**Background**

A university group studies cooking robots and needs one mobile manipulator: a wheeled robot with an arm and a gripper. It will take hold of spoons and small tools at the hob of the group's trial kitchen and stir with them, with a person always beside it. One robot is built this year.

**Goals**

- Seven driven arm axes besides the gripper, because the group studies redundant motion.
- A payload of 200 g, and a grip on handles up to 40 mm thick.
- Reach to a handle 1,000 mm above the floor and 400 mm in from the front edge of a 920 mm high worktop.
- At least 0.25 m/s on the floor, and travel along the worktop and up to it without turning.
- Detection of furniture and of obstacles ahead, and a display of the robot's state.
- Two hours of trials on one charge, at 12 V nominal.
- At least 6 litres of closed room for the group's electronics, above worktop height.
- One blow of the hand stops every drive.

**Constraints**

- At most 15 kg, and 1,600 mm tall with the arm at rest.
- The robot parks in an existing bay, 270 mm wide and 400 mm long, which is open from 250 mm above the floor.
- The floor is level tile. Steam and splashes reach the robot.
- Gripping surfaces must suit food contact and handles at 100 °C.
- It should not tip at 10 degrees of tilt in any arm position, as asked of household appliances.
- Parts and outside work should stay below 4,000 euros.
- A prototype workshop makes it. Any tool must pay for itself on one robot, and two people assemble it with hand tools.

**Design reasoning**

**A high shoulder over a narrow floor**

The bay sets the base and the pot sets the shoulder, and the two pull against each other. The base may be 270 mm wide, yet the arm has to work over a 920 mm worktop.

I look at the arm's place first. On the low deck it would have to climb almost 800 mm before doing any work. On the roof of a tall body its shoulder would stand over the middle of the base, about 535 mm from the handle sideways, which asks for a longer arm and stronger servos. So the arm stands out sideways from a wall, with its shoulder 1,268 mm up and 290 mm from the column's axis. With the robot 10 mm off the worktop, the handle lies about 245 mm further out and 268 mm lower, which is 363 mm away. Links of 115.5, 128 and 66 mm and a 108 mm gripper reach 417 mm.

The wall has to belong to something, and the group wants closed room up there. A bought moulded switch cabinet, 350 x 250 x 150 mm, gives both, with about 10 litres inside, and its roof at 1,412 mm stays under the height limit. A 3 mm aluminium plate behind its wall spreads the load of the arm's four M4 bolts, and steel sleeves keep their preload off the plastic.

Between base and cabinet I compare a 40 x 40 x 2 mm aluminium tube with DN 160 sewer pipe. The tube's bending stiffness is 70,000 x 73,400 = 5.1 x 10⁹ N mm². The pipe, 160 x 4 mm in PVC, gives 3,000 x 5.97 x 10⁶ = 1.8 x 10¹⁰, over three times as much. It also brings its own socket and plug, and hides the cables. The cost limit settles it: pipe, plug and cabinet are stock goods that only need sawing and drilling. A lifting column would add height range that the brief doesn't ask for.

**Moving sideways without falling over**

Ordinary wheels run along the worktop, but would have to turn the robot, and its outstanding arm, to close up to it. Three omnidirectional wheels could slide, but in this footprint the side of their triangle passes less than 60 mm from the middle. Four mecanum wheels keep 97 mm. Each is 80 mm across, with nine rollers at 45 degrees, and hangs on a 12 V gear motor rated at 0.35 N m. Accelerating 13 kg at 0.5 m/s² takes 6.5 N; with some 4 N of rolling drag that is about 0.11 N m per wheel.

The chassis is a hat of 2 mm galvanised sheet with four bends. The motors hang on its walls, the boards under its roof, and the battery tray under its flanges. Body, deck and covers are sintered PA12, which needs no tool.

The arm pulls the centre of mass toward its own side. I put the battery 30 mm to the other side, and add a 10 mm steel floor plate there: 25,200 mm² x 10 mm x 7.85 g/cm³ is 2.0 kg. It leaves 8 mm above the floor, enough for tile but not for a door sill.

**Seven joints, four servo sizes**

The joints alternate between roll and pitch from the wall outward, ending in a roll at the flange. With the arm level, the payload alone loads the shoulder with 0.2 x 9.81 x 0.405 = 0.8 N m; with the arm's own mass I estimate 2.1 N m.

| Axis | Needed, N m | Servo rated, N m |
|---|---|---|
| J1 roll, J2 shoulder | 2.1, 2.1 | 2.8 |
| J3 roll, J4 elbow | 1.2, 1.2 | 1.6 |
| J5 roll, J6 wrist | 0.5, 0.5 | 0.65 |

The elbow's servo would be overloaded at the shoulder, and the wrist's at the elbow, so each pair gets its own size. J7 and the gripper have a micro servo of 0.15 N m each.

A roll servo's own shaft shouldn't carry the arm's bending. At J1 this is 2.1 N m plus 1.47 kg x 9.81 x 0.086 m, together 3.3 N m. Each of the first three roll joints therefore has a turned aluminium hub in a thin four-point bearing, 50, 40 or 30 mm in bore. The flange runs in a 6804. A slot in each hub, and a hole in the flange, let a lead through with its plug on.

At a pitch joint the servo lies across the link's head. One cheek of a fork is screwed to its horn, the other to an idler disc. Dowels take the torque, because nylon creeps under the heads of small screws and their grip fades.

Six links, split lengthwise, make twelve halves. Moulding would need twelve tools for one robot, and solid aluminium is 2.7 times as dense as nylon. So I sinter them in PA12 with 2.2 mm walls, then mill the bearing seats and hub bores and ream the dowel holes, since sintered surfaces are too rough to locate a bearing.

In the gripper two parallelograms keep the fingers parallel, and gear sectors tie them together. The tips open to about 44 mm. Nearly shut, the rated torque gives 0.15 / (2 x 0.0252) = 3 N per finger. Holding 2 N between two pads then needs a friction coefficient of 0.33, which ribbed silicone should give. The pads are pressed onto the fingers in a small two-part mould, the only mould I accept.

**Power, leads and the stop**

An 11.1 V, 12.8 Ah lithium-ion pack holds 142 Wh. It feeds a drive board with fuses, a stop relay and the motor bridges. A 7 mm cable runs up inside the column to a terminal strip in the cabinet, and a 6 mm one goes on to a board in the arm's foot. There each servo lead has its own fuse, and a small board in the forearm serves the joints beyond. At pitch joints the flat leads loop round the idler; at roll joints they double back and unroll. Base and arm computers talk by radio, which saves a data cable.

A lidar looks out through a slit under the deck, a depth camera stands on the deck's front edge, and a 7 inch touch display stands at the rear.

The stop button stands on a box at the cabinet's left wall and is pressed downward, since a sideways blow up there would knock the robot over. Its centre lies 160 mm from the middle, outside the wheels. Even with the rollers touching furthest inboard it takes about 127 N x 109 / 75 = 185 N to tip the robot that way.

**Assembly and service**

Chassis, boards and motors come first, then tray, floor plate, body, wheels and battery. Deck and spigot are bolted through to the chassis, and the column drops over the spigot. Four aluminium straps inside the pipe take the head plug with the cabinet. The arm grows from the gripper inward, each pair of halves closing over the joint before it, and its foot is then bolted to the cabinet's wall. Stop button and lid come last. The battery comes out behind a magnetic side cover. A worn lead is renewed by opening only the links it runs through.

**Check against the brief**

The model doesn't yet include the changes called for below: it still has servos without brakes, the links drawn for them, the gripper's loose lead and open slots in the base, the display's back and the arm's foot, and it lacks the outriggers, the sleeve and the slot covers.

- Seven axes: met. 12 V nominal: met as a class of supply; the pack's own nominal voltage is 11.1 V.
- 200 g: met at the joints' rated torque before brakes and sleeve are added, as long as the load's centre stays within 75 mm of J7's axis (0.15 / 1.96). On a thin handle the grip gives way sooner: even at a friction coefficient of 1, the pads' corners hold 2 x 3 x 0.0195 = 0.12 N m against twisting, so its own limit has to be worked out. Stirring isn't in these torques: J6 has 0.15 N m left, or 0.9 N at the gripping point, so the pot's drag has to be measured and the servos chosen by it. The grip on wet handles is to be tested. Handles of 40 mm: met, with 44 mm at the tips.
- Reach: met, 405 mm to the gripping point for 363.
- Speed: met. The wheels allow 0.42 m/s, and I limit it to 0.3, for 0.25 asked. Travel along the worktop and up to it: met by the wheels if the outriggers clear the units, with the elbow bent so that the tips clear the worktop.
- Detection and display: fitted, to be tested. The slit is closed toward the rear.
- Two hours: to be tested; the pack allows 71 W on average.
- Closed room: met, about 10 litres for 6, from 1,062 mm up.
- Stop: met for the drives, as the button drops the relay that feeds wheels and arm. No joint has a brake, so the arm sinks against its gears. Above a hob that can burn someone: J1 to J6 need servos with brakes that close without current, tried before release. The links are too tight for them and have to be redrawn, and the added weight has to go through the torque and tilt sums.
- Mass: open. The pieces add up to about 12.9 kg, 1.6 more than my first estimate. That leaves 2 kg for outriggers, brakes, sleeve and covers, which may use up all of it, so they have to be weighed.
- Height: met, 1,419 mm of 1,600 over the button with the arm hanging. Raised, its tips reach about 1,680 mm.
- Bay: met without outriggers, about 239 x 343 mm with the loose leads. Folded, they have to fit into the 31 mm of width and 57 mm of length that are left.
- Steam and splashes: missed. The arm's joints have no seals, and its forearm has an open port and two vents. Vents in the base's rear wall and spare holes in its deck would let splashes in, so it has none, but the lidar's slit, the deck's two openings for leads, the gaps under the base's front and rear ends, the hole for leads in the display's back and the ports and vents in the arm's foot are open. The gripper's second lead hangs past the fingertips with an open plug, which has to be capped and tied back. Before any work at the hob the arm needs a washable, flame-resistant sleeve, in lengths that turn with the roll joints, and these slots need covers, of which the lidar's must let its beam through. The sleeve's weight and drag on the joints, the servos' heat under it, the lidar behind its cover and the electronics' heat behind all the covers have to be tried.
- Food contact and 100 °C: silicone pads are chosen for it; to be tested.
- Tilt of 10 degrees: missed. I estimate 12.3 degrees lengthways, but 8.7 toward the hanging arm and 5.8 with the arm out and loaded, or about 4.5 where the rollers touch furthest inboard. The 12.3 degrees are for the hanging arm: stretched ahead or back with its load, it shifts the centre of mass by 2.1 / 127 = 17 mm and lifts it, which leaves about 10. That has to be worked out, and the outriggers lengthened to suit. A push of about 7 N at the cabinet topples it with the arm hanging (127 N x 73 / 1,237), and about 5 N with the arm out. Curing this takes some 95 mm more track, which the bay forbids. So it stays on level floors and attended, drives only with the arm hanging, and a tilt sensor cuts all drives at 2 degrees of lean. It needs outriggers on castors that swing out once it has left the bay and add at least that track, fitted and tried before release. Even at 10 degrees a push of 5 x 0.176 / 0.102 = 9 N would topple it, so their reach has to be worked out for a bump at the cabinet, and checked against the toe space under the kitchen's units, into which they swing on the arm's side.
- Cost: not costed. Stock pipe and cabinet, bought servos and tool-free shells serve it, but brakes and outriggers add to it, so all parts and outside work have to be priced before anything is ordered.
- Two people with hand tools: not shown. Clinch nuts, pins and bearing rings are pressed in, so the workshop's share has to be settled. Whether the pad mould pays for itself has to be priced against pads cut from sheet.

design.py (build123d, millimetres) builds the pieces and their assembly, and ends with product, the parts list, where each made piece names the folder of its shop programs. Its other words: bodies: what moves as one, the first standing still; joins: how the copies of a body hold; joints: a tree, each at 0 in the pose drawn; flexible: thin and springy; loops: pins that close a linkage; couples: gears, screws, belts and cables; rolls: how it runs on the floor; cables: drawn only; order: each copy with the way it comes from, and how far; show: about six seconds of the product at work; along: threaded on before the wire is fixed; yearly: how many are made in a year; spec: the ratings, loads, sizes and flows of such a product; drives: what moves each axis; tools: tool points with their payload. Part 1 of 5:

FILE: design.py
"""Mecanum base, sewer-pipe column, switch cabinet and a seven-axis servo arm with a gripper."""

import math
from bisect import bisect
from collections import namedtuple
from functools import cache
from itertools import accumulate
from math import acos, atan2, copysign, cos, degrees, hypot, pi, radians, sin, sqrt, tan

from build123d import *


CUT, KEEP = Mode.SUBTRACT, Mode.INTERSECT
UP = (Align.CENTER, Align.CENTER, Align.MIN)
FAR = 200  # reach of a cut that runs right through
SIDES = (1, -1)
ABOVE, BELOW, FRONT, REAR, LEFT, RIGHT = (0, 0, 1), (0, 0, -1), (1, 0, 0), (-1, 0, 0), (0, 1, 0), (0, -1, 0)
CLEAR = {2: 2.4, 2.2: 2.5, 2.5: 2.9, 2.9: 3.3, 3: 3.4, 3.5: 4, 4: 4.5, 5: 5.5}  # clearance hole of each screw
COUNTERBORE = {2: 4.4, 2.5: 5.1}  # of the cap screws in the servos' horns; M2 to DIN 974
PILOT = {2.2: 1.75, 2.9: 2.3, 3.5: 2.8}  # pilot hole of each tapping screw
PITCH = {2: 0.4, 2.5: 0.45, 3: 0.5, 4: 0.7, 5: 0.8}
CLINCH_HOLE = {2.5: 4.2, 3: 4.2, 4: 5.4}
# Holes and seats that are reamed, bored or milled are printed 0.5 tighter than they are drawn
PIN_D, PIN_PRESS, PIN_SLIP, PIN_RUN = 2.5, 2.46, 2.6, 2.55  # pins of the gripper, and their reamed holes; the cover slips over three pins at once
DOWEL_D, DOWEL_L, DOWEL_PRESS, DOWEL_IN = 2, 8, 1.96, 2.5  # dowels that take a servo's torque, their reamed holes, and how far they enter it
HORN_DOWEL_SLIP = 2.04  # the horns of J2, J4 and J6 are reamed to this, so that all four dowels enter at once
GROMMET_LIP, GROMMET_T = 2, 2
BUMPER_T, BUMPER_SET = 3, 2.3  # squeezed rubber bumpers hold the display and the roll servos' tails against their lands

# Wheels
WHEEL_D, WHEEL_W, WHEEL_X, WHEEL_Y = 80, 36, 107, 97
AXLE_Z = WHEEL_D / 2
ROLLERS, ROLLER_SKEW, ROLLER_D, ROLLER_END_D, ROLLER_L = 9, 45, 14, 9.8, 34
ROLLER_R = (WHEEL_D - ROLLER_D) / 2  # circle of the rollers' middles
ROLLER_PIN_D, ROLLER_PIN_L, ROLLER_PIN_PRESS = 3, 45, 2.96
CORE_D, CORE_BORE, CORE_L, CORE_PLAY, ROLLER_BORE = 4, 3.1, ROLLER_L + 0.6, 0.8, 4.1  # brass tube on which a roller spins
DRUM_D, RIM_D, RIM_T, DISH_D, SPOKES = 47, 58, 4, 43, 6
WEB_Z, WEB_T = 6.5, 3.5  # the wheel's web, from its middle plane
COUPLING_AF, COUPLING_L, COUPLING_BORE, COUPLING_BORE_L, SET_SCREW_AT = 12, 24, 6.02, 15, 7
MOTOR_D, MOTOR_GEARS, MOTOR_CAN, MOTOR_L, MOTOR_OFF, MOTOR_RING = 37, 24, 34.5, 55, 7, 31  # 37 mm gear motor
MOTOR_SHAFT, MOTOR_FLAT, MOTOR_SHAFT_L, MOTOR_BOSS, MOTOR_BOSS_H = 6, 5.5, 21, 12, 6
MOTOR_HOLES = [(MOTOR_RING / 2 * cos(radians(a)), MOTOR_RING / 2 * sin(radians(a)) - MOTOR_OFF) for a in (30, 150, 210, 330)]

# Base
BASE_REAR, BASE_FRONT, BASE_W, BASE_R, BASE_WALL = -160, 152, 208, 30, 2.5
BODY_Z0, BODY_Z1, BODY_BEVEL, ARCH_R = 20, 104, 8, 47
ARCH_END_Z = 62  # the front arches end square at this height, before they run out through the front wall
SLIT_END, SLIT_Z, DECK_Z, DECK_BEVEL_W, DECK_BEVEL_H = -42, 116, 130, 14, 10
COVER_L, COVER_Z0, COVER_Z1, COVER_T = 106, 22, 94, 4
COVER_PEGS, COVER_PEG_D, COVER_PEG, MAGNET = [(x, 60) for x in (-43, 43)], 12, 3, (8, 3)  # x, z; each peg holds a magnet
HATCH_W, HATCH_Z1, HATCH_R = 64, 82, 4  # openings behind the side covers: the battery on the left, its plug and the fuses on the right
SHEET_T, BEND_R = 2, 2  # chassis
CHASSIS_L, CHASSIS_W, CHASSIS_Z, CHASSIS_HEM, WING_L, WING_Y = 270, 148, 101, 25, 104, 98
PILLARS = [(x, y) for x in (45, -45) for y in (45, -45)]
PILLAR_D, PILLAR_L = 8, 20
BODY_SCREWS = [(x, y) for x in (118, -118) for y in (60, -60)]
TRAY_SCREWS = [(x, y) for x in (42, -42) for y in (88, -88)]
TRAY_T, TRAY_APRON, BATTERY, BATTERY_Y = 2, (230, 68), (57, 140, 38), 30  # the pack lies away from the arm
TONGUE_W, TONGUE_L, TONGUE_BARB = 16, 22, 0.7  # lifted with a finger, it lets the pack out
FLOOR_T, FLOOR_L, FLOOR_Y, FLOOR_WING, FLOOR_TIE_W, FLOOR_R = 10, 276, (4, 75), (120, 102), 12, 5  # the floor plate lies away from the arm too
SUNK_HEAD_D, COUNTERSINK_D = 6.72, 7  # ISO 10642 M3
STANDOFF_L = 10  # clinch standoffs under the chassis
BOARD_Z, BOARD_T = CHASSIS_Z - STANDOFF_L, 1.6
DRIVE_BOARD, DRIVE_BOARD_X = (96, 106), 10
DRIVE_BOARD_HOLES = [(x, y) for x in (43, -43) for y in (30, -30)]
DRIVE_PLUGS = {"battery": (38.5, -47.5), "switch": (0.5, -45.5), "column": (-36, -46), "stop": (-32, -32), "charge": (32, -23), "computer": (28, 41),
               "front right": (-43, -12), "front left": (-43, 12), "rear right": (43, -12), "rear left": (43, 12)}
COMPUTER, BASE_COMPUTER_X = (85, 56), -92  # single-board computer
COMPUTER_HOLES = [(x, y) for x in (-39, 19) for y in (24.5, -24.5)]  # 58 x 49
HEADER_AT, HEADER, HEADER_PITCH, HEADER_SOCKET_H = (-10, 24.5), (50.8, 5, 2.5), 2.54, 8.5  # its 2 x 20 header, and the socket that stacks on it
LIDAR_X, LIDAR_W, LIDAR_D, LIDAR_EARS = 92, 39, 35, 25
RISER_AT, LEAD_WAYS, WAY_D = (0, -58), [(-100, 40), (-141, -40)], 16  # ways for cables up to the column and the deck
DECK_PORTS = [(-100, 31, 16, 24), (-134, -44, 20, 24)]  # x, y, length, width
MAIN_SWITCH_AT, JACK_AT = (-56, 78), (45, 78)  # y, z
SCREEN_X, SCREEN_W, SCREEN_Z0, SCREEN_Z1, SCREEN_T, BEZEL_T, BEZEL_BEVEL = -185, 178, 110, 217, 16, 3, 1.5
PICTURE, DISPLAY, HUMP_W = (154, 84), (165, 92, 6), (116, 92)
DISPLAY_PLAY, DISPLAY_POSTS = 0.6, [(y, z) for y in (74, -74) for z in (36, -36)]
HUMP_T, SCREEN_Z = 12, (SCREEN_Z0 + SCREEN_Z1) / 2
SCREEN_SCREWS = [(y, z) for y in (68, -68) for z in (48.6, -48.6)]  # from the screen's middle
SCREEN_LUG_X, SCREEN_LUG_W, SCREEN_LUG_T, SCREEN_LUG_SCREWS = -120, 36, 7, [(-132, y) for y in (11, -11)]
CAMERA, CAMERA_X, CAMERA_FOOT = (40, 165, 29), 138, 4
SEAM_LINE = 0.6  # width and depth of a line in which two mouldings meet
FERRITE, FERRITE_AT = (3.8, 14, 24), (25, -113, 131)  # bore, outside, length; on the camera's lead
CAMERA_SCREWS, DRIVER_WAY_D = [(124, y) for y in (8, -8)], 7  # reached from below, between the front motors

# Column: DN 160 pipe and socket to EN 1401
PIPE_D, PIPE_WALL, PIPE_Z1 = 160, 4, 962
PIPE_BORE = PIPE_D - 2 * PIPE_WALL
SOCKET_BORE, SOCKET_D, BEAD_D, BEAD_Z0, BEAD_Z1, SOCKET_Z1, SOCKET_END = 160.5, 169, 182, 140, 169, 211, 226
SEAL_D, SEAL_Z0, SEAL_Z1 = 173, 149, 160  # groove of the lip seal
SPIGOT_H, SPIGOT_FLOOR, SPIGOT_WALL = 70, 6, 4
SOCKET_SCREW_Z, SOCKET_SCREW_ANGLES = 188, (-20, 52, 124)
COLLAR_D, COLLAR_BORE, COLLAR_R, COLLAR_Z1 = 167, 160.3, 2.5, 997
COLLAR_BAND_H, COLLAR_STEP = 9, 0.4  # a band round its top stands proud
PLUG_RIM_D, PLUG_TOP, PLUG_HOLE, PLUG_BEVEL = 172, 5, 24, (1.5, 3.5)
STRAP_ANGLES, STRAP_SCREW_Z = (5, 95, 185, 275), (902, 920, 1010)
STRAP_W, STRAP_T, STRAP_END = 15, 6, 10

# Cabinet
BOX_D, BOX_W, BOX_H, BOX_Z, BOX_R, BOX_WALL = 150, 250, 350, 1062, 7, 3
LID_T, LID_GAP, LEDGE_TOP, LEDGE_BOTTOM = 19, 1.4, 14, 18
RIM_X = BOX_D / 2 - LID_T - LID_GAP
GASKET_T, GASKET_SET, LID_POST_D = 4, 2.7, 11  # the foam is squeezed by a third
LID_H, LID_Z = BOX_H - LEDGE_TOP - LEDGE_BOTTOM - 1, (LEDGE_BOTTOM - LEDGE_TOP) / 2
LID_SCREWS = [(y, LID_Z + z) for y in (108, -108) for z in (141, -141)]
NOOK_W, NOOK_H, NOOK_D = 39, 67, 22  # the four corner recesses
RIBS_Y, RIBS_Z, RIB = (85, 95, 105), (110, 119, 129), 2.5
PAD_AT, PAD_D, LUG_Z = (92, 113), 20, (130, 140, 150)
BOX_BOLTS = [(x, y) for x in (36, -36) for y in (42, -42)]
PANEL, PANEL_X, PANEL_Z = (150, 30, 1.5), -62, 125  # rail for the terminal strip
BOX_BOSSES = [(y, z) for y in (62, -62) for z in (PANEL_Z, -PANEL_Z)]  # the upper two carry the rail
STRIP_FIXINGS = (-12, 12)
# The stop button stands on a box on the cabinet's left wall, and is pressed downward, which does not tip the robot. Its head is free all round for
# the fingers that twist it out, and stands 3 mm further above the roof than it travels, so that a flat hand latches it
STOP_AT, STOP_PROUD, STOP_BOX_W, STOP_BOX_H, STOP_BOX_WALL = (18, 160), 7, 44, 56, 2.5
STOP_SCREWS, STOP_BOSS, STOP_WAY_Z, STOP_WAY_D = [(x, z) for x in (16, -16) for z in (-7, -49)], (8, 14), -45, 8  # from the button's seat

# Arm: where it stands, its link lengths, and its angles from the straight arm
ARM_X, ARM_Z = -5, 1268
TO_SHOULDER, UPPER_ARM, FOREARM, TO_FLANGE = 165, 115.5, 128, 66
POSE = (22, -87, 37, -26, -16, 2, 37)
RANGES = ((-160, 160), (-115, 70), (-170, 170), (-113, 90), (-170, 170), (-115, 115), (-180, 180))
WALL, SEAM, CHEEK_R, HEAD_BLEND, PANEL_BLEND = 2.2, 0.5, 1, 2, 1.2

# Bus servos: the output axis is z, the tail points to -x; a plug is width, thickness, length
Servo = namedtuple("Servo", "length width height nose horn horn_t circle screw grip plug bumper")
BUS_PLUG, MICRO_PLUG, SOCKET_DEPTH, PLUG_GRIP = (10, 5, 8), (4.2, 2.9, 5), 2.5, 0.04
STRONG = Servo(46.5, 28.5, 34, 11.25, 24, 3, 18, 2.5, 3.5, BUS_PLUG, 8)
LARGE = Servo(45.2, 24.7, 32, 10.1, 24, 3, 18, 2.5, 3.5, BUS_PLUG, 8)
SMALL = Servo(34, 24, 23, 10, 16, 2.5, 12, 2, 3, BUS_PLUG, 6)
MICRO = Servo(23.2, 12.1, 23, 6, 13, 2.5, 9, 2, 18, MICRO_PLUG, 6)
HORN_GAP, HORN_PILOT, SERVO_PLAY, CASE_GRIP = 0.5, 4, 0.25, 4
CASE_SQUEEZE, NOSE_CRADLE_X = 0.04, -6  # the milled lands of both halves grip the J2 and J4 servos at tail and nose
NOSE_LAND, IDLER_WAY = {STRONG: 2.5, LARGE: 2, SMALL: 0}, {STRONG: 6.5, LARGE: 3.6, SMALL: 4.4}  # on the idler's side: thickness of the land, width of the leads' way
BUS_LEAD_T, MICRO_LEAD_T = 1.3, 0.9  # flat servo leads, three cores of 0.34 and of 0.08 mm2
COUPLER, COUPLER_RIM, COUPLER_BARB, COUPLERS = (12, 7, 9), 1, 0.7, [(21, -20.5), (31, -20.5)]  # sockets in the shoulder, at which the leads to J4 and the forearm part
SHELF_Z, SHELF_T, SHELF_H = -2, 2, 6  # the shelf that they snap into

# Roll joints: a hub on the servo's horn runs in a thin ball bearing; z counts from the horn
# width and start are the bearing's, floor is what the horn's screws pass, and grip the length that the next link clamps
# slot is the width and depth of the leads' way, which passes a plug under the fitted bearing and beside the other leads
Hub = namedtuple("Hub", "servo d outer width start bore floor grip slot screws tail")
BASE_HUB = Hub(STRONG, 50, 66, 8, 5, 32, 7.5, 18, (15, 7.6), (60, 120), 21)
LARGE_HUB = Hub(LARGE, 40, 52, 7, 5, 24, 7.5, 14, (13, 6.6), (75, 105), 23)
WRIST_HUB = Hub(SMALL, 30, 42, 7, 3.5, 16.5, 6, 9.5, (10, 4.6), (240, 300), 19.5)
FLANGE_HUB = Hub(MICRO, 20, 32, 7, 6.5, 0, MICRO.grip, 0, (), (), 12.5)
SHOULDER_T, HUB_LIP, HUB_SCREW_GRIP, SLOT_BELL_R = 1.5, 1.5, 3, 8
JOURNAL_PRESS, HUB_SEAT, HUB_CLAMP = 0.012, 0.04, 0.1  # the journals are m5; beyond them the hub is that much under size, and the link's bore
SEAT_GRIP = 0.05  # the machined nylon seats are that much smaller than the bearings
HUB_DOWEL_D, HUB_DOWEL_L, HUB_DOWEL_OUT, HUB_DOWEL_PRESS, HUB_DOWEL_SLIP = 4, 10, 4, 3.97, 4.02
SPACER_WALL, SPACER_L = 1.8, SHOULDER_T + SEAM
FLANGE_WAY_D, FLANGE_WAY_AT = 5.5, (8, -45)  # passes the gripper's plug; radius and angle
FLANGE_D, FLANGE_T, FLANGE_CIRCLE, FLANGE_RECESS = 39, 12.5, 30, 21

# Foot: x from the wall, y up
FOOT_D, FOOT_L, FOOT_WALL, PLATE_W, PLATE_Y0, PLATE_Y1, PLATE_T = 96, 84.5, 2.4, 99, -51, 56, 5
HOOD_W, HOOD_L, HOOD_SEAM_X, ROCKER_AT = 62, 78, 12, (54, 45.5)
PINHOLE_AT, PINHOLE_D = (50, -5), 1.5  # in the end of the hood
ARM_BOLTS = [(y, z) for y in (39, -39) for z in (39, -39)]
LIMITER_D, LIMITER_HOLE, WASHER_T = 7, 7.2, 0.8  # steel sleeves through plate and wall take the bolts' preload, and seat outside the clinch nuts' holes
BOLT_SLEEVE_D, BOLT_SLEEVE_L = 6, 10  # under the heads of the lower bolts
PLATE_HOLES = [(y, z) for y in (PLATE_Y1 - 6, PLATE_Y0 + 6) for z in (44, -44)]
FOOT_SCREWS = [(-41, 13), (-41, -13), (24, 35.5), (24, -35.5)]
CARRIER_CIRCLE, CARRIER_ANGLES, CARRIER_X, CARRIER_T, CARRIER_RING_X = 79, (32, 125, -125, -32), 67, 3, 58
CARRIER_EAR_T, CARRIER_GAP, CARRIER_PLAY = 6, 0.8, 0.5  # its nose enters the foot's bore, and all else stays a gap off the foot, so that the screws press only on the bearing
ARM_COMPUTER_X, ARM_COMPUTER_Y, ARM_BOARD_GAP, ARM_BOARD = 9, 10, 11, (65, 56)
ARM_WAYS, ARM_WAY_PITCH, ARM_WAY_ROW = ("forearm", "J4", "J3", "J2", "J1"), 10, -23  # a row of fused sockets on the arm board
ARM_PLUGS = {"feed": (-6, 3), "stop": (-19, 17.5), "switch": (16, 17.5), **{name: (ARM_WAY_PITCH * (k - 2), ARM_WAY_ROW) for k, name in enumerate(ARM_WAYS)}}
FEED_AT, FEED_D, FEED_WAY_D, BACKING, BACKING_T = (-6, 34), 22, 28, (100, 110), 3

# Links: x along the link from its pitch axis, z along that axis; outlines are (x, radius) or rows (x, y0, y1, half width, fullness)
YOKE_LINE = [(-80, 44.5), (-60, 46), (-35, 45.8), (-12, 44), (6, 40), (20, 33.5), (32, 24)]
YOKE_SLOT, YOKE_FLOOR, YOKE_CAP_D, YOKE_CAP_T = 25, -48, 27, 0.6
YOKE_NOTCH = [(-62, -50), (-53, -31), (-41, -24.5), (-24, -24.5), (-6, -31), (12, -38)]
SHOULDER_ROWS = [(-38.5, -15.5, 18, 27, 3.6), (-33, -19, 25, 28.5, 3.4), (-22, -24, 32, 30.5, 3.1), (-8, -29, 36.5, 32.5, 2.8), (12, -31, 37.5, 33.5, 2.5), (36, -33, 35, 33.5, 2.2), (62.5, -33, 33, 33, 2)]
SHOULDER_PAD = (19, 60, 39.5, 15, 20)  # from, to, height, half width, and the run of the ramp before it
ELBOW_R, ELBOW_SLOT = 26.5, 23.5
UPPER_ROWS = [(-52.5, -33, 33, 33, 2), (-45, -33, 33, 33, 2), (-33, -27, 32.5, 32.5, 2.15), (-18, -25.5, 29.5, 30.5, 2.7), (0, -ELBOW_R, ELBOW_R, 29, 3.3)]
FORE_LINE = [(-23, 23.3), (-15, 28), (-4, 30.6), (12, 31), (45, 31), (78, 30.3)]
FORK_LINE = [(-49.5, 30.3), (-25, 30.1), (-5, 29.8), (6, 28.8), (14, 26), (21, 20.8)]
WRIST_R, WRIST_SLOT, WRIST_BLOCK, NECK_D, NECK_END = 28.3, 21, 12.5, 40, 53
FORK_GROOVE_DEPTH = 3.4  # for the leads, in the idler's cheek
Seam = namedtuple("Seam", "side screws clamps")  # the half that takes the heads, x, y of its tapping screws and of the M3 beside a hub, a bearing or the J2 servo
NOSE_SCREW_X = 2  # a screw on each side of a pitch servo's nose
SEAMS = {"yoke": Seam(-1, [(-58, 37)], [(-71, 31), (-71, -31)]), "shoulder": Seam(-1, [(-27, 20), (-12, -21), (8, 30)], [(50, 30), (50, -27), (NOSE_SCREW_X, 23), (NOSE_SCREW_X, -23)]),
         "upper": Seam(-1, [(21.3, 0), (NOSE_SCREW_X, 19), (NOSE_SCREW_X, -19)], [(-41, 26), (-43, -25.5)]), "fore": Seam(-1, [(35.5, 8), (63, -24)], [(73, 25.5), (73, -25.5)]),
         "fork": Seam(-1, [(-39, 22), (-39, -22)], []), "wrist": Seam(1, [(38.6, 14.2), (36, -14.2), (2, 18)], [])}
SEAM_BOSS, SEAM_GRIP, CLAMP_BOSS, CLAMP_GRIP, INSERT = 6.4, 4, 8.5, 4.5, (4, 6)
SEAM_SOCKET, SEAM_PLAY, SEAM_POCKET, CLAMP_POCKET = 4.5, 0.5, 4.6, 6  # the spigots' sockets and their play, and the pockets of the screws' heads
FORE_LIPS = [(SEAMS["fore"].screws[1], SEAM_POCKET, 14), (SEAMS["fore"].clamps[0], CLAMP_POCKET, 9), (SEAMS["fore"].clamps[1], CLAMP_POCKET, 7.5)]  # pocket, its width, and where its outer lip ends
FORE_PORTS, FORE_PORT_END, FORE_PORT_LIP = [(57, 21, 27), (52, 17, 19.5), (52, 13.5, 15.5)], 66, 12.5  # start, bottom and top of the port and the two vents; y of the port's upper lip
PORT_BOARD, PORT_BOARD_AT, PORT_BOARD_HOLES = (24, 26), (55.2, 2, 19.9), [(-8.5, 9), (-2.5, 3)]
PORT_PLUGS = {"in": (-6.8, -7.5), "J6": (5.8, -8.5), "J5": (5.8, 6.5), "J7": (0.5, -9.6), "tool": (7.4, -9.6), "service": (6.3, 9.6)}  # the first three on its underside

# Gripper: x along the tool, y across the fingers
GRIP_W, GRIP_T, GRIP_PLATE_T, GRIP_SIDE, GRIP_L, GRIP_ROOM, GRIP_HUMP = 55, 32, 3.6, 27, 44, 9.8, 33
GRIP_SCREWS = [(y, z) for y in (24, -24) for z in (12.5, -12.5)]
GRIP_DIMPLES, GRIP_DIMPLE = [(7, y) for y in (22, -22)], (4, 0.3)  # in the corners of the cover; diameter and depth
GEAR_M, GEAR_TEETH, GEAR_BACKLASH = 1, 34, 0.35
OUTER_PIVOT, INNER_PIVOT, LINK = Vector(22, GEAR_M * GEAR_TEETH / 2), Vector(38, 5), Vector(25, 3)
LINK_T, INNER_LINK_T, KNUCKLE_T, SIDE_PLAY, GRIP_RANGE = 8, 14.6, 19, 0.3, (-9, 63)
FINGER_X, FINGER_TIP, FINGER_T, PAD_GAP, PAD_T = 71, 108, 15, 4, 3.5
PAD_TOE, PAD_RIDGES, RIDGE_PITCH, RIDGE_D, GRIP_BLEND, KNUCKLE_Y = 0.8, 10, 3, 1.2, 1.5, 4.4  # the pads are toed in, so that their tips meet first
SPARE_EXIT, SPARE_END = (10.5, 0), (120, -39, 13)  # where the gripper's second lead leaves (x, z), and where it hangs
FINGER_SCREWS = [(67, 15), (67, 22)]


# ---------------------------------------------------------------- features that many pieces use

def block(x, y, z, mode=Mode.ADD):
    """A box between two values of each of x, y and z."""
    with Locations((sum(x) / 2, sum(y) / 2, sum(z) / 2)):
        Box(abs(x[1] - x[0]), abs(y[1] - y[0]), abs(z[1] - z[0]), mode=mode)


def rounds(axis, spots, d, span, mode=Mode.ADD):
    """Bosses or holes along "x", "y" or "z" over span, at spots given by the other two coordinates."""
    mid = sum(span) / 2
    at, turn = {"x": (lambda u, v: (mid, u, v), (0, 90, 0)), "y": (lambda u, v: (u, mid, v), (90, 0, 0)), "z": (lambda u, v: (u, v, mid), (0, 0, 0))}[axis]
    with Locations(*[at(u, v) for u, v in spots]):
        Cylinder(d / 2, abs(span[1] - span[0]), rotation=turn, mode=mode)


def both(size):
    return -size / 2, size / 2


def polar(r, angle):
    return r * cos(radians(angle)), r * sin(radians(angle))


def ring_of(d, start=0, count=4):
    return [polar(d / 2, start + 360 * k / count) for k in range(count)]


def facing(origin, way):
    """The place of a screw or pin at origin whose z points along way."""
    return Location(Plane(origin=origin, z_dir=way))


def on_face(spots, z, towards):
    return [facing((x, y, z), towards) for x, y in spots]


def radial(r, angle, z):
    return facing((*polar(r, angle), z), (*polar(1, angle), 0))


def outline(points, plane=Plane.XY, r=0):
    """A polygon as a sketch, with its corners rounded by r."""
    with BuildSketch(plane, mode=Mode.PRIVATE) as shape:
        with BuildLine():
            Polyline(*points, close=True)
        make_face()
        if r:
            fillet(shape.vertices(), r)
    return shape.sketch


def slab(u, v, r, plane):
    """A rounded rectangle between two values of each of the plane's axes, as a sketch."""
    return outline([(u[0], v[0]), (u[1], v[0]), (u[1], v[1]), (u[0], v[1])], plane, r)


def turned(points):
    """A piece turned about z from its (radius, z) outline."""
    with BuildPart() as piece:
        revolve(outline(points, Plane.XZ), Axis.Z)
    return piece.part


def section(x, y0, y1, half, n):
    """A link's outline across x: n is 2 for an ellipse and 6 for a nearly square one."""
    bent = lambda v: copysign(abs(v) ** (2 / n), v)
    fine = [Vector(x, (y0 + y1) / 2 + (y1 - y0) / 2 * bent(sin(k * pi / 400)), half * bent(cos(k * pi / 400))) for k in range(801)]
    run = [0, *accumulate((b - a).length for a, b in zip(fine, fine[1:]))]
    spots = [(bisect(run, s := run[-1] * k / 24) - 1, s) for k in range(24)]
    points = [fine[i] + (fine[i + 1] - fine[i]) * ((s - run[i]) / (run[i + 1] - run[i])) for i, s in spots]
    return Face(Wire([Edge.make_spline(points, periodic=True, parameters=list(range(25)))]))


def evened(rows, count=18):
    """Rows at even steps, on curves that pass through the given ones and never overshoot them."""
    steps = [hypot(b[0] - a[0], max(abs(v - u) for u, v in zip(a[1:4], b[1:4]))) for a, b in zip(rows, rows[1:])]
    rates = [[(v - u) / h for u, v in zip(a, b)] for a, b, h in zip(rows, rows[1:], steps)]
    slopes = [rates[0], *([2 * p * q / (p + q) if p * q > 0 else 0 for p, q in zip(a, b)] for a, b in zip(rates, rates[1:])), rates[-1]]
    out = []
    for i in range(count):
        s, k = i * sum(steps) / (count - 1), 0
        while k < len(steps) - 1 and s > steps[k]:
            s, k = s - steps[k], k + 1
        t, h = s / steps[k], steps[k]
        out.append([(1 + 2 * t) * (1 - t) ** 2 * a + t * (1 - t) ** 2 * h * p + t * t * (3 - 2 * t) * b + t * t * (t - 1) * h * q
                    for a, b, p, q in zip(rows[k], rows[k + 1], slopes[k], slopes[k + 1])])
    return out


def lofted(rows, wall=0, barrel=0):
    """A smooth body through rows, or with wall the room in it; barrel closes its far end round about z."""
    rows = [(x, y0 + wall, y1 - wall, half - wall, n) for x, y0, y1, half, n in rows]
    rows[0] = (rows[0][0] + wall, *rows[0][1:])
    if barrel:
        rows += [(x, -y, y, *rows[-1][3:]) for y, x in (polar(barrel - wall, a) for a in (15, 30, 45, 58, 70, 80))]
    else:
        rows[-1] = (rows[-1][0] - wall, *rows[-1][1:])
    with BuildPart() as body:
        loft([section(*row) for row in evened(rows)])
    return body.part


def spun(line, wall=0):
    """A smooth round body about x through (x, radius) points, or with wall the room in it."""
    line = [(x, r - wall) for x, r in line]
    line[0], line[-1] = (line[0][0] + wall, line[0][1]), (line[-1][0] - wall, line[-1][1])
    with BuildPart() as body:
        with BuildSketch(Plane.XZ):
            with BuildLine():
                Spline(*line)
                Polyline(line[-1], (line[-1][0], 0), (line[0][0], 0), line[0])
            make_face()
        revolve(axis=Axis.X)
    return body.part


# ---------------------------------------------------------------- bought parts

@cache
def make_screw(standard, d, length):
    """ISO 4762 cap, ISO 7380 button, ISO 7045 pan head, ISO 4026 set screw, or a tapping screw."""
    head, high = {"ISO4762": ({2: 3.8, 2.5: 4.5, 3: 5.5, 4: 7, 5: 8.5}.get(d), d), "ISO7380": (1.9 * d, 0.55 * d), "ISO7045": (2 * d, 0.775 * d),
                  "ISO4026": (d, 0), "TAPPING": (1.9 * d, 0.83 * d)}[standard]
    point = (0.1 * d, 0.8 * d) if standard == "TAPPING" else (0.38 * d, 0.12 * d)
    with BuildPart() as screw:
        with BuildSketch(Plane.XZ):
            with BuildLine():
                Polyline((0, high), (0, -length), (point[0], -length), (d / 2, point[1] - length), (d / 2, 0))
                if standard == "ISO4026":
                    Line((d / 2, 0), (0, 0))
                elif standard == "ISO4762":
                    Polyline((d / 2, 0), (head / 2, 0), (head / 2, 0.9 * high), (0.45 * head, high), (0, high))
                else:
                    rim = (head / 2, high * (0.15 if standard == "ISO7380" else 0.45))
                    Polyline((d / 2, 0), (head / 2, 0), rim)
                    RadiusArc(rim, (0.28 * head, high), -0.45 * head)
                    Line((0.28 * head, high), (0, high))
            make_face()
        revolve(axis=Axis.Z)
        with BuildSketch(Plane.XY.offset(high)):
            if standard in ("ISO7045", "TAPPING"):
                Rectangle(d, d / 4)
                Rectangle(d / 4, d)
            else:
                RegularPolygon(d * (0.4 if standard == "ISO4762" else 0.27), 6, major_radius=False)
        extrude(amount=-0.55 * (high or d), mode=CUT)
    return screw.part


@cache
def make_sunk_screw(length):
    """ISO 10642 M3; the top of its head lies on z = 0."""
    with BuildPart() as screw:
        add(turned([(0, 0), (SUNK_HEAD_D / 2, 0), (1.5, 1.5 - SUNK_HEAD_D / 2), (1.5, 0.36 - length), (1.14, -length), (0, -length)]))
        with BuildSketch():
            RegularPolygon(1, 6, major_radius=False)
        extrude(amount=-1.1, mode=CUT)
    return screw.part


@cache
def make_sleeve(bore, outer, length):
    """A washer or a spacer, standing on z = 0."""
    with BuildPart() as sleeve:
        Cylinder(outer / 2, length, align=UP)
        Cylinder(bore / 2, length, align=UP, mode=CUT)
    return sleeve.part


@cache
def make_nut(d, flats, high):
    with BuildPart() as nut:
        with BuildSketch():
            RegularPolygon(flats / 2, 6, major_radius=False)
            Circle(d / 2, mode=CUT)
        extrude(amount=high)
    return nut.part


@cache
def make_lock_nut():
    """ISO 7040 M5."""
    with BuildPart() as nut:
        add(make_nut(5, 8, 4.7))
        add(turned([(2.5, 4.7), (3.75, 4.7), (3.75, 5.6), (3.2, 6.2), (2.5, 6.2)]))
    return nut.part


@cache
def make_bumper(d):
    return turned([(0, 0), (d / 2, 0), (0.42 * d, -BUMPER_T), (0, -BUMPER_T)])


@cache
def make_magnet():
    r, high = MAGNET[0] / 2, MAGNET[1]
    return turned([(0, 0), (r - 0.15, 0), (r, 0.2), (r, high - 0.2), (r - 0.15, high), (0, high)])


@cache
def make_clinch_nut(d, outer, high):
    return turned([(d / 2, -0.9), (CLINCH_HOLE[d] / 2, -0.9), (CLINCH_HOLE[d] / 2, 0), (outer / 2, 0), (outer / 2, high), (d / 2, high)])


@cache
def make_insert():
    return turned([(1.5, -INSERT[1]), (INSERT[0] / 2, -INSERT[1]), (INSERT[0] / 2, 0), (1.5, 0)])


@cache
def make_pin(d, length):
    return turned([(0, 0), (0.4 * d, 0), (d / 2, 0.1 * d), (d / 2, length - 0.1 * d), (0.4 * d, length), (0, length)])


@cache
def make_bearing_ring(hub, outer):
    race = hub.d / 2 + 0.16 * (hub.outer - hub.d)
    near, far = (hub.outer / 2, race + 0.05) if outer else (hub.d / 2, race)
    edge = copysign(0.3, far - near)
    return turned([(far, 0), (near + edge, 0), (near, 0.3), (near, hub.width - 0.3), (near + edge, hub.width), (far, hub.width)])


def tail_of(servo):
    return servo.length - servo.nose


def horn_face(servo):
    return servo.height / 2 + HORN_GAP + servo.horn_t


def case_holes(servo):
    return [(5 - tail_of(servo), y) for y in both(servo.width - 6)]


def case_dowels(servo):
    return [(x + 5, y) for x, y in case_holes(servo)]


def horn_dowels(servo):
    return ring_of(servo.circle, 45)


def bus_socket(servo, side):
    """On a servo: the floor of the socket in one flank, with z pointing out."""
    return Location(Plane((-0.47 * tail_of(servo), side * (servo.width / 2 - SOCKET_DEPTH), 0), x_dir=(0, 0, 1), z_dir=(0, side, 0)))


@cache
def make_servo_case(servo):
    bottom = -servo.height / 2
    with BuildPart() as case:
        extrude(slab((-tail_of(servo), servo.nose), both(servo.width), servo.width / 7, Plane.XY), servo.height / 2, both=True)
        rounds("z", [(0, 0)], 6.1, both(FAR), CUT)
        rounds("z", case_holes(servo), 2, (-FAR, bottom + 5), CUT)
        if servo is not MICRO:
            rounds("z", case_dowels(servo), DOWEL_D + 0.02, (-FAR, bottom + 5.5), CUT)
        with Locations(*[bus_socket(servo, side) for side in SIDES]):  # keyed bus sockets
            Box(servo.plug[0], servo.plug[1] - PLUG_GRIP, servo.plug[2], align=UP, mode=CUT)
    return case.part


@cache
def make_servo_output(servo, idler=False):
    """The output shaft with its horn, and at a pitch joint the idler disc."""
    face = horn_face(servo)
    with BuildPart() as output:
        rounds("z", [(0, 0)], 6, (-face if idler else 1 - servo.height / 2, face))
        for side in SIDES if idler else (1,):
            rounds("z", [(0, 0)], servo.horn, (side * (face - servo.horn_t), side * face))
            rounds("z", [(0, 0)], HORN_PILOT - 0.1, (side * face, side * (face + 0.8)))
        rounds("z", ring_of(servo.circle), servo.screw, both(FAR), CUT)
        if idler:
            rounds("z", horn_dowels(servo), HORN_DOWEL_SLIP, (0, FAR), CUT)
    return output.part


@cache
def make_bus_plug(size):
    with BuildPart() as plug:
        Box(*size, align=UP)
        chamfer(plug.edges().group_by(Axis.Z)[0], 0.3)
    return plug.part


@cache
def make_bus_socket():
    """Its rim lies on z = 0, and a barb at each end snaps under the shelf."""
    wide, thick, deep = COUPLER
    with BuildPart() as socket:
        Box(wide + 2 * COUPLER_RIM, thick + 2 * COUPLER_RIM, COUPLER_RIM, align=UP)
        block(both(wide), both(thick), (-deep, 0))
        for side in SIDES:
            barb = [(wide / 2, -SHELF_T - 0.1), (wide / 2 + COUPLER_BARB, -SHELF_T - 0.1), (wide / 2, 2 - deep)]
            extrude(outline([(side * x, z) for x, z in barb], Plane.XZ), 2, both=True)
        block(both(BUS_PLUG[0]), both(BUS_PLUG[1] - PLUG_GRIP), (COUPLER_RIM - SOCKET_DEPTH, COUPLER_RIM), CUT)
    return socket.part


@cache
def make_wheel_motor():
    with BuildPart() as motor:
        rounds("z", [(0, -MOTOR_OFF)], MOTOR_D, (-MOTOR_GEARS, 0))
        rounds("z", [(0, -MOTOR_OFF)], MOTOR_CAN, (-MOTOR_L, -MOTOR_GEARS))
        rounds("z", [(0, -MOTOR_OFF)], 14, (-MOTOR_L - 13, -MOTOR_L))  # encoder magnet
        rounds("z", [(0, -MOTOR_OFF)], MOTOR_CAN - 2, (-MOTOR_L - 4, -MOTOR_L - 2.5))  # encoder board
        block(both(15), (-21, -15), (-MOTOR_L - 9.5, -MOTOR_L - 2.5))  # six-way socket
        rounds("z", [(0, 0)], MOTOR_BOSS, (0, MOTOR_BOSS_H))
        rounds("z", [(0, 0)], MOTOR_SHAFT + 0.06, both(2 * MOTOR_BOSS_H), CUT)
        rounds("z", MOTOR_HOLES, 3, (-5, 0), CUT)
    return motor.part


@cache
def make_wheel_motor_shaft():
    with BuildPart() as shaft:
        rounds("z", [(0, 0)], MOTOR_SHAFT, (0.1 - MOTOR_BOSS_H, MOTOR_SHAFT_L))
        chamfer(shaft.edges().group_by(Axis.Z)[-1], 0.5)
        block(both(FAR), (MOTOR_FLAT - MOTOR_SHAFT / 2, FAR), (MOTOR_SHAFT_L - 12, FAR), CUT)
    return shaft.part


@cache
def make_header_socket():
    """Its mouth lies on z = 0; the solder tails are left off."""
    with BuildPart() as socket:
        Box(*HEADER[:2], HEADER_SOCKET_H, align=UP)
        with GridLocations(HEADER_PITCH, HEADER_PITCH, 20, 2):
            Box(0.9, 0.9, 6.5, align=UP, mode=CUT)
    return socket.part


@cache
def make_computer():
    length, width = COMPUTER
    with BuildPart() as computer:
        extrude(slab(both(length), both(width), 3, Plane.XY), BOARD_T)
        rounds("z", COMPUTER_HOLES, 2.7, both(FAR), CUT)
        for y, wide, high in ((-19, 13, 16), (-1, 13, 16), (17.8, 16, 13.5)):  # USB and Ethernet sockets
            block((27, 44.5), (y - wide / 2, y + wide / 2), (BOARD_T, BOARD_T + high))
            block((34, FAR), (y - wide / 2 + 1, y + wide / 2 - 1), (3, high), CUT)
        with Locations((*HEADER_AT, BOARD_T)):  # 40-pin header
            Box(*HEADER, align=UP)
            with GridLocations(HEADER_PITCH, HEADER_PITCH, 20, 2):
                Box(0.64, 0.64, HEADER[2] + 6, align=UP)
        block((-21, -6), (-3, 12), (BOARD_T, 8))  # processor under its heat sink
        for x in (-31, -16.5, -3):  # supply and HDMI sockets
            block((x - 4, x + 4), (-28, -21), (BOARD_T, 4.8))
    return computer.part


@cache
def make_lidar():
    with BuildPart() as lidar:
        extrude(slab(both(LIDAR_W), both(LIDAR_W), 6, Plane.XY.offset(-10)), 17)
        extrude(slab(both(9), both(2 * LIDAR_EARS + 9), 4, Plane.XY), -3)
        rounds("z", [(0, y) for y in both(2 * LIDAR_EARS)], CLEAR[3], both(FAR), CUT)
        rounds("z", [(0, 0)], LIDAR_D, (7, 24))
        block((14, FAR), both(16), (16, 22), CUT)  # window
    return lidar.part


@cache
def make_battery():
    with BuildPart() as battery:
        extrude(slab(both(BATTERY[0]), (0, BATTERY[2]), 8, Plane.XZ), BATTERY[1] / 2, both=True)
    return battery.part


@cache
def make_camera():
    deep, wide, high = CAMERA
    with BuildPart() as camera:
        end = [(wide / 2 - 14, CAMERA_FOOT), (wide / 2 + 1, CAMERA_FOOT + high / 2), (wide / 2 - 14, CAMERA_FOOT + high)]
        with BuildSketch(Plane.YZ) as front:
            Polygon(*end, *[(-y, z) for y, z in end[::-1]], align=None)
            fillet(front.vertices().filter_by(lambda v: abs(v.X) < wide / 2), 14)
            fillet(front.vertices().filter_by(lambda v: abs(v.X) > wide / 2), 2.5)
        extrude(amount=deep / 2, both=True)
        for side in SIDES:  # trim strips along the pointed ends
            rounds("x", [(side * (wide / 2 - 0.9), CAMERA_FOOT + high / 2)], 2.4, both(deep))
        extrude(slab((-19, -8), both(50), 3, Plane.XY), CAMERA_FOOT + 1)
        rounds("z", [(x - CAMERA_X, y) for x, y in CAMERA_SCREWS], 3, (0, 7), CUT)
        rounds("x", [(y, CAMERA_FOOT + high / 2) for y in (-38, -12, 12, 38)], 11, (deep / 2 - 1.5, FAR), CUT)  # lenses and projector
    return camera.part


@cache
def make_display():
    with BuildPart() as display:
        block((0, DISPLAY[2]), both(DISPLAY[0]), both(DISPLAY[1]))
        block((DISPLAY[2], 16), (-42, 30), (-22, 22))  # its driver board and sockets
    return display.part


@cache
def make_jack():
    return turned([(0, -13), (3.25, -13), (3.25, -8), (4, -8), (4, 0), (5, 0), (5, 2), (2.8, 2), (2.8, -7), (1, -7), (1, 1), (0, 1)])


@cache
def make_pipe_seal():
    return turned([(SEAL_D / 2, SEAL_Z0), (SEAL_D / 2, SEAL_Z1), (PIPE_D / 2 - 1, SEAL_Z1 - 1), (PIPE_D / 2 - 1, SEAL_Z1 - 4), (PIPE_D / 2 + 2, SEAL_Z0)])


@cache
def make_grommet(hole, panel):
    r, lip = hole / 2, hole / 2 + GROMMET_LIP
    return turned([(r - 2, -GROMMET_T), (lip, -GROMMET_T), (lip, 0), (r, 0), (r, panel), (lip, panel), (lip, panel + GROMMET_T), (r - 2, panel + GROMMET_T)])


@cache
def make_ferrite():
    bore, d, length = FERRITE
    with BuildPart() as ferrite:
        rounds("z", [(0, 0)], d - 1.5, (0, length))
        fillet(ferrite.edges().filter_by(GeomType.CIRCLE), 2.5)
        for z in (length / 4, 3 * length / 4):  # the ribs and catches of its case
            rounds("z", [(0, 0)], d, (z - 1.5, z + 1.5))
        rounds("z", [(0, 0)], bore, (0, length), CUT)
    return ferrite.part


@cache
def make_lead_plug():
    with BuildPart() as plug:
        block(both(10), both(5), (0, 8))
        block(both(6), (2.5, 3.3), (3, 8))  # key
    return plug.part


# ---------------------------------------------------------------- bought units, to their catalogue's sizes

MAIN_SWITCH_L = 31  # rim length, in front of the panel
MAIN_SWITCH_W = 25  # rim width
MAIN_SWITCH_RIM = 2.2  # rim thickness
MAIN_SWITCH_CUT_L = 28.5  # cut-out length
MAIN_SWITCH_CUT_W = 22  # cut-out width
MAIN_SWITCH_PANEL_MIN = 0.8  # thinnest panel
MAIN_SWITCH_PANEL_MAX = 3  # thickest panel
MAIN_SWITCH_DEPTH = 17  # body depth behind the panel's front, without the tabs
MAIN_SWITCH_TILT = 8  # tilt of the rocker to either side
MAIN_SWITCH_TAB_W = 6.3  # width of the push-on tabs
MAIN_SWITCH_TAB_L = 9  # length of the tabs
MAIN_SWITCH_TABS = [[0, 0], [10, 0]]  # tabs' places, x and y


def make_main_switch_housing():
    with BuildPart() as housing:
        with Locations((0, 0, MAIN_SWITCH_RIM / 2)):
            Box(MAIN_SWITCH_L, MAIN_SWITCH_W, MAIN_SWITCH_RIM)
        fillet(housing.edges().filter_by(Axis.Z), 1)
        chamfer(housing.faces().sort_by(Axis.Z)[-1].edges(), 0.5)
        with Locations((0, 0, -MAIN_SWITCH_DEPTH / 2)):
            Box(MAIN_SWITCH_CUT_L - 0.3, MAIN_SWITCH_CUT_W - 0.3, MAIN_SWITCH_DEPTH)
        with BuildSketch(Plane.XZ):  # snap wedges at both ends; their slopes take every panel thickness
            end = MAIN_SWITCH_CUT_L / 2 - 0.2
            Polygon((end, -MAIN_SWITCH_PANEL_MIN), (end + 0.75, -MAIN_SWITCH_PANEL_MAX - 0.4), (end, -MAIN_SWITCH_DEPTH * 0.65), align=None)
            mirror(about=Plane.YZ)
        extrude(amount=MAIN_SWITCH_CUT_W * 0.22, both=True)
        with Locations((0, 0, -2.5 - MAIN_SWITCH_L / 10)):  # well for the rocker
            Box(MAIN_SWITCH_CUT_L - 2.3, MAIN_SWITCH_CUT_W - 1.7, MAIN_SWITCH_L, align=(Align.CENTER, Align.CENTER, Align.MIN), mode=Mode.SUBTRACT)
        with Locations(Location((0, 0, MAIN_SWITCH_RIM / 2), (90, 0, 0))):
            Cylinder(0.65, MAIN_SWITCH_CUT_W - 0.8, mode=Mode.SUBTRACT)  # the rocker's pivots snap in here
        with Locations(*[(x, y, -MAIN_SWITCH_DEPTH - MAIN_SWITCH_TAB_L / 2) for x, y in MAIN_SWITCH_TABS]):
            Box(0.8, MAIN_SWITCH_TAB_W, MAIN_SWITCH_TAB_L)
        with Locations(*[Location((x, y, -MAIN_SWITCH_DEPTH - MAIN_SWITCH_TAB_L * 0.6), (0, 90, 0)) for x, y in MAIN_SWITCH_TABS]):
            Cylinder(MAIN_SWITCH_TAB_W / 7, 2, mode=Mode.SUBTRACT)
    return housing.part


def make_main_switch_rocker():
    r, slope = MAIN_SWITCH_CUT_L / 2 - 1.3, math.tan(math.radians(MAIN_SWITCH_TILT))
    top = MAIN_SWITCH_RIM / 2 + 0.3  # height of the V's bottom above the pivot
    with BuildPart() as level:
        with BuildSketch(Plane.XZ):
            Circle(r)
            Polygon((0, top), (r, top + r * slope), (r, -2), (-r, -2), (-r, top + r * slope), align=None, mode=Mode.INTERSECT)
        extrude(amount=MAIN_SWITCH_CUT_W / 2 - 1, both=True)
        with Locations(Location((0, 0, 0), (90, 0, 0))):
            Cylinder(0.6, MAIN_SWITCH_CUT_W - 0.9)
        with BuildSketch(Plane(Location((0.55 * r, 0, top + 0.55 * r * slope), (0, -MAIN_SWITCH_TILT, 0)))):
            Rectangle(r * 0.4, 0.6)  # I: on
        extrude(amount=-0.2, mode=Mode.SUBTRACT)
        with BuildSketch(Plane(Location((-0.55 * r, 0, top + 0.55 * r * slope), (0, MAIN_SWITCH_TILT, 0)))):
            Circle(r * 0.2)  # O: off
            Circle(r * 0.2 - 0.5, mode=Mode.SUBTRACT)
        extrude(amount=-0.2, mode=Mode.SUBTRACT)
    with BuildPart() as rocker:  # drawn off, its O end pressed
        with Locations(Location((0, 0, MAIN_SWITCH_RIM / 2), (0, -MAIN_SWITCH_TILT, 0))):
            add(level.part)
    return rocker.part


ARM_SWITCH_L = 15  # rim length, in front of the panel
ARM_SWITCH_W = 10.5  # rim width
ARM_SWITCH_RIM = 1.5  # rim thickness
ARM_SWITCH_CUT_L = 13.5  # cut-out length
ARM_SWITCH_CUT_W = 8.5  # cut-out width
ARM_SWITCH_PANEL_MIN = 0.8  # thinnest panel
ARM_SWITCH_PANEL_MAX = 2  # thickest panel
ARM_SWITCH_DEPTH = 10.5  # body depth behind the panel's front, without the tabs
ARM_SWITCH_TILT = 11  # tilt of the rocker to either side
ARM_SWITCH_TAB_W = 2.8  # width of the push-on tabs
ARM_SWITCH_TAB_L = 6  # length of the tabs
ARM_SWITCH_TABS = [[0, 0], [5, 0]]  # tabs' places, x and y

def make_arm_switch_housing():
    with BuildPart() as housing:
        with Locations((0, 0, ARM_SWITCH_RIM / 2)):
            Box(ARM_SWITCH_L, ARM_SWITCH_W, ARM_SWITCH_RIM)
        fillet(housing.edges().filter_by(Axis.Z), 1)
        chamfer(housing.faces().sort_by(Axis.Z)[-1].edges(), 0.5)
        with Locations((0, 0, -ARM_SWITCH_DEPTH / 2)):
            Box(ARM_SWITCH_CUT_L - 0.3, ARM_SWITCH_CUT_W - 0.3, ARM_SWITCH_DEPTH)
        with BuildSketch(Plane.XZ):  # snap wedges at both ends; their slopes take every panel thickness
            end = ARM_SWITCH_CUT_L / 2 - 0.2
            Polygon((end, -ARM_SWITCH_PANEL_MIN), (end + 0.75, -ARM_SWITCH_PANEL_MAX - 0.4), (end, -ARM_SWITCH_DEPTH * 0.65), align=None)
            mirror(about=Plane.YZ)
        extrude(amount=ARM_SWITCH_CUT_W * 0.22, both=True)
        with Locations((0, 0, -2.5 - ARM_SWITCH_L / 10)):  # well for the rocker
            Box(ARM_SWITCH_CUT_L - 2.3, ARM_SWITCH_CUT_W - 1.7, ARM_SWITCH_L, align=(Align.CENTER, Align.CENTER, Align.MIN), mode=Mode.SUBTRACT)
        with Locations(Location((0, 0, ARM_SWITCH_RIM / 2), (90, 0, 0))):
            Cylinder(0.65, ARM_SWITCH_CUT_W - 0.8, mode=Mode.SUBTRACT)  # the rocker's pivots snap in here
        with Locations(*[(x, y, -ARM_SWITCH_DEPTH - ARM_SWITCH_TAB_L / 2) for x, y in ARM_SWITCH_TABS]):
            Box(0.8, ARM_SWITCH_TAB_W, ARM_SWITCH_TAB_L)
        with Locations(*[Location((x, y, -ARM_SWITCH_DEPTH - ARM_SWITCH_TAB_L * 0.6), (0, 90, 0)) for x, y in ARM_SWITCH_TABS]):
            Cylinder(ARM_SWITCH_TAB_W / 7, 2, mode=Mode.SUBTRACT)
    return housing.part


def make_arm_switch_rocker():
    r, slope = ARM_SWITCH_CUT_L / 2 - 1.3, math.tan(math.radians(ARM_SWITCH_TILT))
    top = ARM_SWITCH_RIM / 2 + 0.3  # height of the V's bottom above the pivot
    with BuildPart() as level:
        with BuildSketch(Plane.XZ):
            Circle(r)
            Polygon((0, top), (r, top + r * slope), (r, -2), (-r, -2), (-r, top + r * slope), align=None, mode=Mode.INTERSECT)
        extrude(amount=ARM_SWITCH_CUT_W / 2 - 1, both=True)
        with Locations(Location((0, 0, 0), (90, 0, 0))):
            Cylinder(0.6, ARM_SWITCH_CUT_W - 0.9)
        with BuildSketch(Plane(Location((0.55 * r, 0, top + 0.55 * r * slope), (0, -ARM_SWITCH_TILT, 0)))):
            Rectangle(r * 0.4, 0.6)  # I: on
        extrude(amount=-0.2, mode=Mode.SUBTRACT)
        with BuildSketch(Plane(Location((-0.55 * r, 0, top + 0.55 * r * slope), (0, ARM_SWITCH_TILT, 0)))):
            Circle(r * 0.2)  # O: off
            Circle(r * 0.2 - 0.5, mode=Mode.SUBTRACT)
        extrude(amount=-0.2, mode=Mode.SUBTRACT)
    with BuildPart() as rocker:  # drawn off, its O end pressed
        with Locations(Location((0, 0, ARM_SWITCH_RIM / 2), (0, -ARM_SWITCH_TILT, 0))):
            add(level.part)
    return rocker.part


STOP_D = 16  # threaded body in the hole
STOP_COLLAR = 20  # collar diameter
STOP_COLLAR_H = 5  # collar height
STOP_HEAD = 30  # mushroom head diameter
STOP_HEAD_H = 14  # head height
STOP_RISE = 27  # head's top above the panel, without a key
STOP_TRAVEL = 4  # travel to the latch
STOP_KEY_D = 0  # lock barrel in the head, 0 for twist release
STOP_PANEL = 2  # panel thickness that it is drawn for
STOP_MAX_PANEL = 3.5  # thickest panel
STOP_NUT = 20  # fixing ring diameter
STOP_NUT_H = 4  # fixing ring height
STOP_DEEP = 28  # depth behind the panel's front, without solder tabs
STOP_BLOCK_W = 8.8  # width of one contact block
STOP_BLOCK_L = 17.8  # length of the contact blocks
STOP_BLOCKS = 2  # contact blocks side by side
STOP_SCREW = 0  # head of a terminal screw, turned from behind (0: solder tabs)
STOP_TERM_W = 2.8  # solder tab's width (0: screw terminals)
STOP_TERM_T = 0.5  # solder tab's thickness
STOP_TERM_L = 6  # solder tab's length


def make_stop_body():
    with BuildPart() as body:
        Cylinder(STOP_COLLAR / 2, STOP_COLLAR_H, align=(Align.CENTER, Align.CENTER, Align.MIN))
        fillet(body.edges().group_by(Axis.Z)[-1], 1.2)
        Cylinder(STOP_D / 2, STOP_MAX_PANEL + STOP_NUT_H + 2, rotation=(180, 0, 0), align=(Align.CENTER, Align.CENTER, Align.MIN))
        with Locations((0, 0, STOP_COLLAR_H)):
            Cylinder(0.41 * STOP_D + 0.15, 2 * STOP_TRAVEL + 2, mode=Mode.SUBTRACT)  # the head's stem slides here
    return body.part


def make_stop_head():
    with BuildPart() as head:
        with Locations((0, 0, STOP_RISE - STOP_HEAD_H / 2)):
            Cylinder(STOP_HEAD / 2, STOP_HEAD_H)
        fillet(head.edges().group_by(Axis.Z)[-1], 0.5 * STOP_HEAD_H)
        fillet(head.edges().group_by(Axis.Z)[0], 1.5)
        with Locations((0, 0, STOP_COLLAR_H - 0.8)):
            Cylinder(0.41 * STOP_D, STOP_RISE - STOP_COLLAR_H - 2, align=(Align.CENTER, Align.CENTER, Align.MIN))
        if STOP_KEY_D:
            with Locations((0, 0, STOP_RISE - 1)):
                Cylinder(STOP_KEY_D / 2, 5, align=(Align.CENTER, Align.CENTER, Align.MIN))
            with Locations((0, 0, STOP_RISE + 4)):
                Box(2, 0.55 * STOP_KEY_D, 6, mode=Mode.SUBTRACT)  # keyway
        else:
            with BuildSketch(Plane.XY.offset(STOP_RISE)):  # arrows that show the way to turn
                for a in (0, 120, 240):
                    SlotArc(CenterArc((0, 0), 0.19 * STOP_HEAD, a, 60), 0.035 * STOP_HEAD)
                    with Locations(Location((0.19 * STOP_HEAD * math.cos(math.radians(a)), 0.19 * STOP_HEAD * math.sin(math.radians(a)), 0), (0, 0, a + 30))):
                        RegularPolygon(0.07 * STOP_HEAD, 3)
            extrude(amount=-0.7, mode=Mode.SUBTRACT)
    return head.part


def make_stop_nut():
    with BuildPart() as nut:
        with Locations((0, 0, -STOP_PANEL - STOP_NUT_H / 2)):
            Cylinder(STOP_NUT / 2, STOP_NUT_H)
            with PolarLocations(STOP_NUT / 2, 12):
                Cylinder(0.05 * STOP_NUT, STOP_NUT_H, mode=Mode.SUBTRACT)
            Cylinder(STOP_D / 2, STOP_NUT_H, mode=Mode.SUBTRACT)
    return nut.part


def make_stop_contacts():
    top = -STOP_MAX_PANEL - STOP_NUT_H - 2
    with BuildPart() as contacts:
        with Locations((0, 0, top - 3)):
            Box(STOP_COLLAR, STOP_COLLAR, 6)  # coupling on the body's end
        fillet(contacts.edges().filter_by(Axis.Z), 2)
        with Locations((0, 0, (top - 6 - STOP_DEEP) / 2)):
            with GridLocations(STOP_BLOCK_W, 0, STOP_BLOCKS, 1):
                Box(STOP_BLOCK_W - 0.3, STOP_BLOCK_L, STOP_DEEP + top - 6)
        if STOP_SCREW:
            with GridLocations(STOP_BLOCK_W, STOP_BLOCK_L, STOP_BLOCKS, 2):
                with Locations((0, 0, 8 - STOP_DEEP)):
                    Box(4.5, 12, 4.5, mode=Mode.SUBTRACT)  # the wire goes in at the block's end
            with GridLocations(STOP_BLOCK_W, STOP_BLOCK_L - 10, STOP_BLOCKS, 2):
                with Locations((0, 0, -STOP_DEEP)):
                    Cylinder(STOP_SCREW / 2 + 0.5, 6, mode=Mode.SUBTRACT)
                with Locations((0, 0, 2.2 - STOP_DEEP)):
                    Cylinder(STOP_SCREW / 2, 2.4)  # terminal screw, sunk
                with Locations((0, 0, 1 - STOP_DEEP)):
                    Box(STOP_SCREW, 1, 1.6, mode=Mode.SUBTRACT)
        else:
            with Locations((0, 0, -STOP_DEEP - STOP_TERM_L / 2)):
                with GridLocations(STOP_BLOCK_W, STOP_BLOCK_L - 1.6 * STOP_TERM_W, STOP_BLOCKS, 2):
                    Box(STOP_TERM_W, STOP_TERM_T, STOP_TERM_L)
    return contacts.part


STRIP_POLES = 5  # poles
STRIP_PITCH = 8  # pitch
STRIP_L = 39  # length
STRIP_W = 16.5  # width, along the wires
STRIP_H = 13  # height
STRIP_HOLE = 2.7  # fixing hole between poles
STRIP_TUBE = 4.4  # brass tube diameter
STRIP_BORE = 2.8  # wire hole
STRIP_SCREW = 2.5  # clamp screw thread
STRIP_HEAD = 4.0  # clamp screw's head, slotted, held in its shaft
STRIP_SY = 4.2  # screws from the middle, along the wires


def make_strip_housing():
    mid = 1.2 + STRIP_TUBE / 2
    with BuildPart() as housing:
        with BuildSketch():
            Rectangle(STRIP_L - 2, STRIP_HOLE + 2.4)  # the web that joins the poles
        extrude(amount=2.5)
        with GridLocations(STRIP_PITCH, 1, STRIP_POLES, 1):
            Box(STRIP_PITCH - 1, STRIP_W, mid + STRIP_TUBE / 2 + 0.8, align=(Align.CENTER, Align.CENTER, Align.MIN))
            with Locations((0, -STRIP_SY), (0, STRIP_SY)):
                Cylinder(STRIP_HEAD / 2 + 1.05, STRIP_H, align=(Align.CENTER, Align.CENTER, Align.MIN))
        with GridLocations(STRIP_PITCH, 1, STRIP_POLES - 1, 1):
            Cylinder(STRIP_HOLE / 2, 3 * STRIP_H, mode=Mode.SUBTRACT)  # for the fixing screws, whose heads sit between the towers
        with GridLocations(STRIP_PITCH, 1, STRIP_POLES, 1):
            with Locations(Location((0, 0, mid), (90, 0, 0))):
                Cylinder(STRIP_TUBE / 2 + 0.03, STRIP_W + 1, mode=Mode.SUBTRACT)
            with Locations((0, -STRIP_SY, mid), (0, STRIP_SY, mid)):
                Cylinder(STRIP_SCREW / 2 + 0.5, STRIP_H, align=(Align.CENTER, Align.CENTER, Align.MIN), mode=Mode.SUBTRACT)
            with Locations((0, -STRIP_SY, mid + STRIP_TUBE / 2), (0, STRIP_SY, mid + STRIP_TUBE / 2)):
                Cylinder(STRIP_HEAD / 2 + 0.25, STRIP_H, align=(Align.CENTER, Align.CENTER, Align.MIN), mode=Mode.SUBTRACT)  # room for the head to come down
    return housing.part


def make_strip_tubes():
    with BuildPart() as tubes:
        with GridLocations(STRIP_PITCH, 1, STRIP_POLES, 1):
            with Locations(Location((0, 0, 1.2 + STRIP_TUBE / 2), (90, 0, 0))):
                Cylinder(STRIP_TUBE / 2, STRIP_W - 4)
                Cylinder(STRIP_BORE / 2, STRIP_W, mode=Mode.SUBTRACT)
            with Locations((0, -STRIP_SY, 1.2 + STRIP_TUBE / 2), (0, STRIP_SY, 1.2 + STRIP_TUBE / 2)):
                Cylinder(STRIP_SCREW / 2 + 0.03, STRIP_H, align=(Align.CENTER, Align.CENTER, Align.MIN), mode=Mode.SUBTRACT)
    return tubes.part
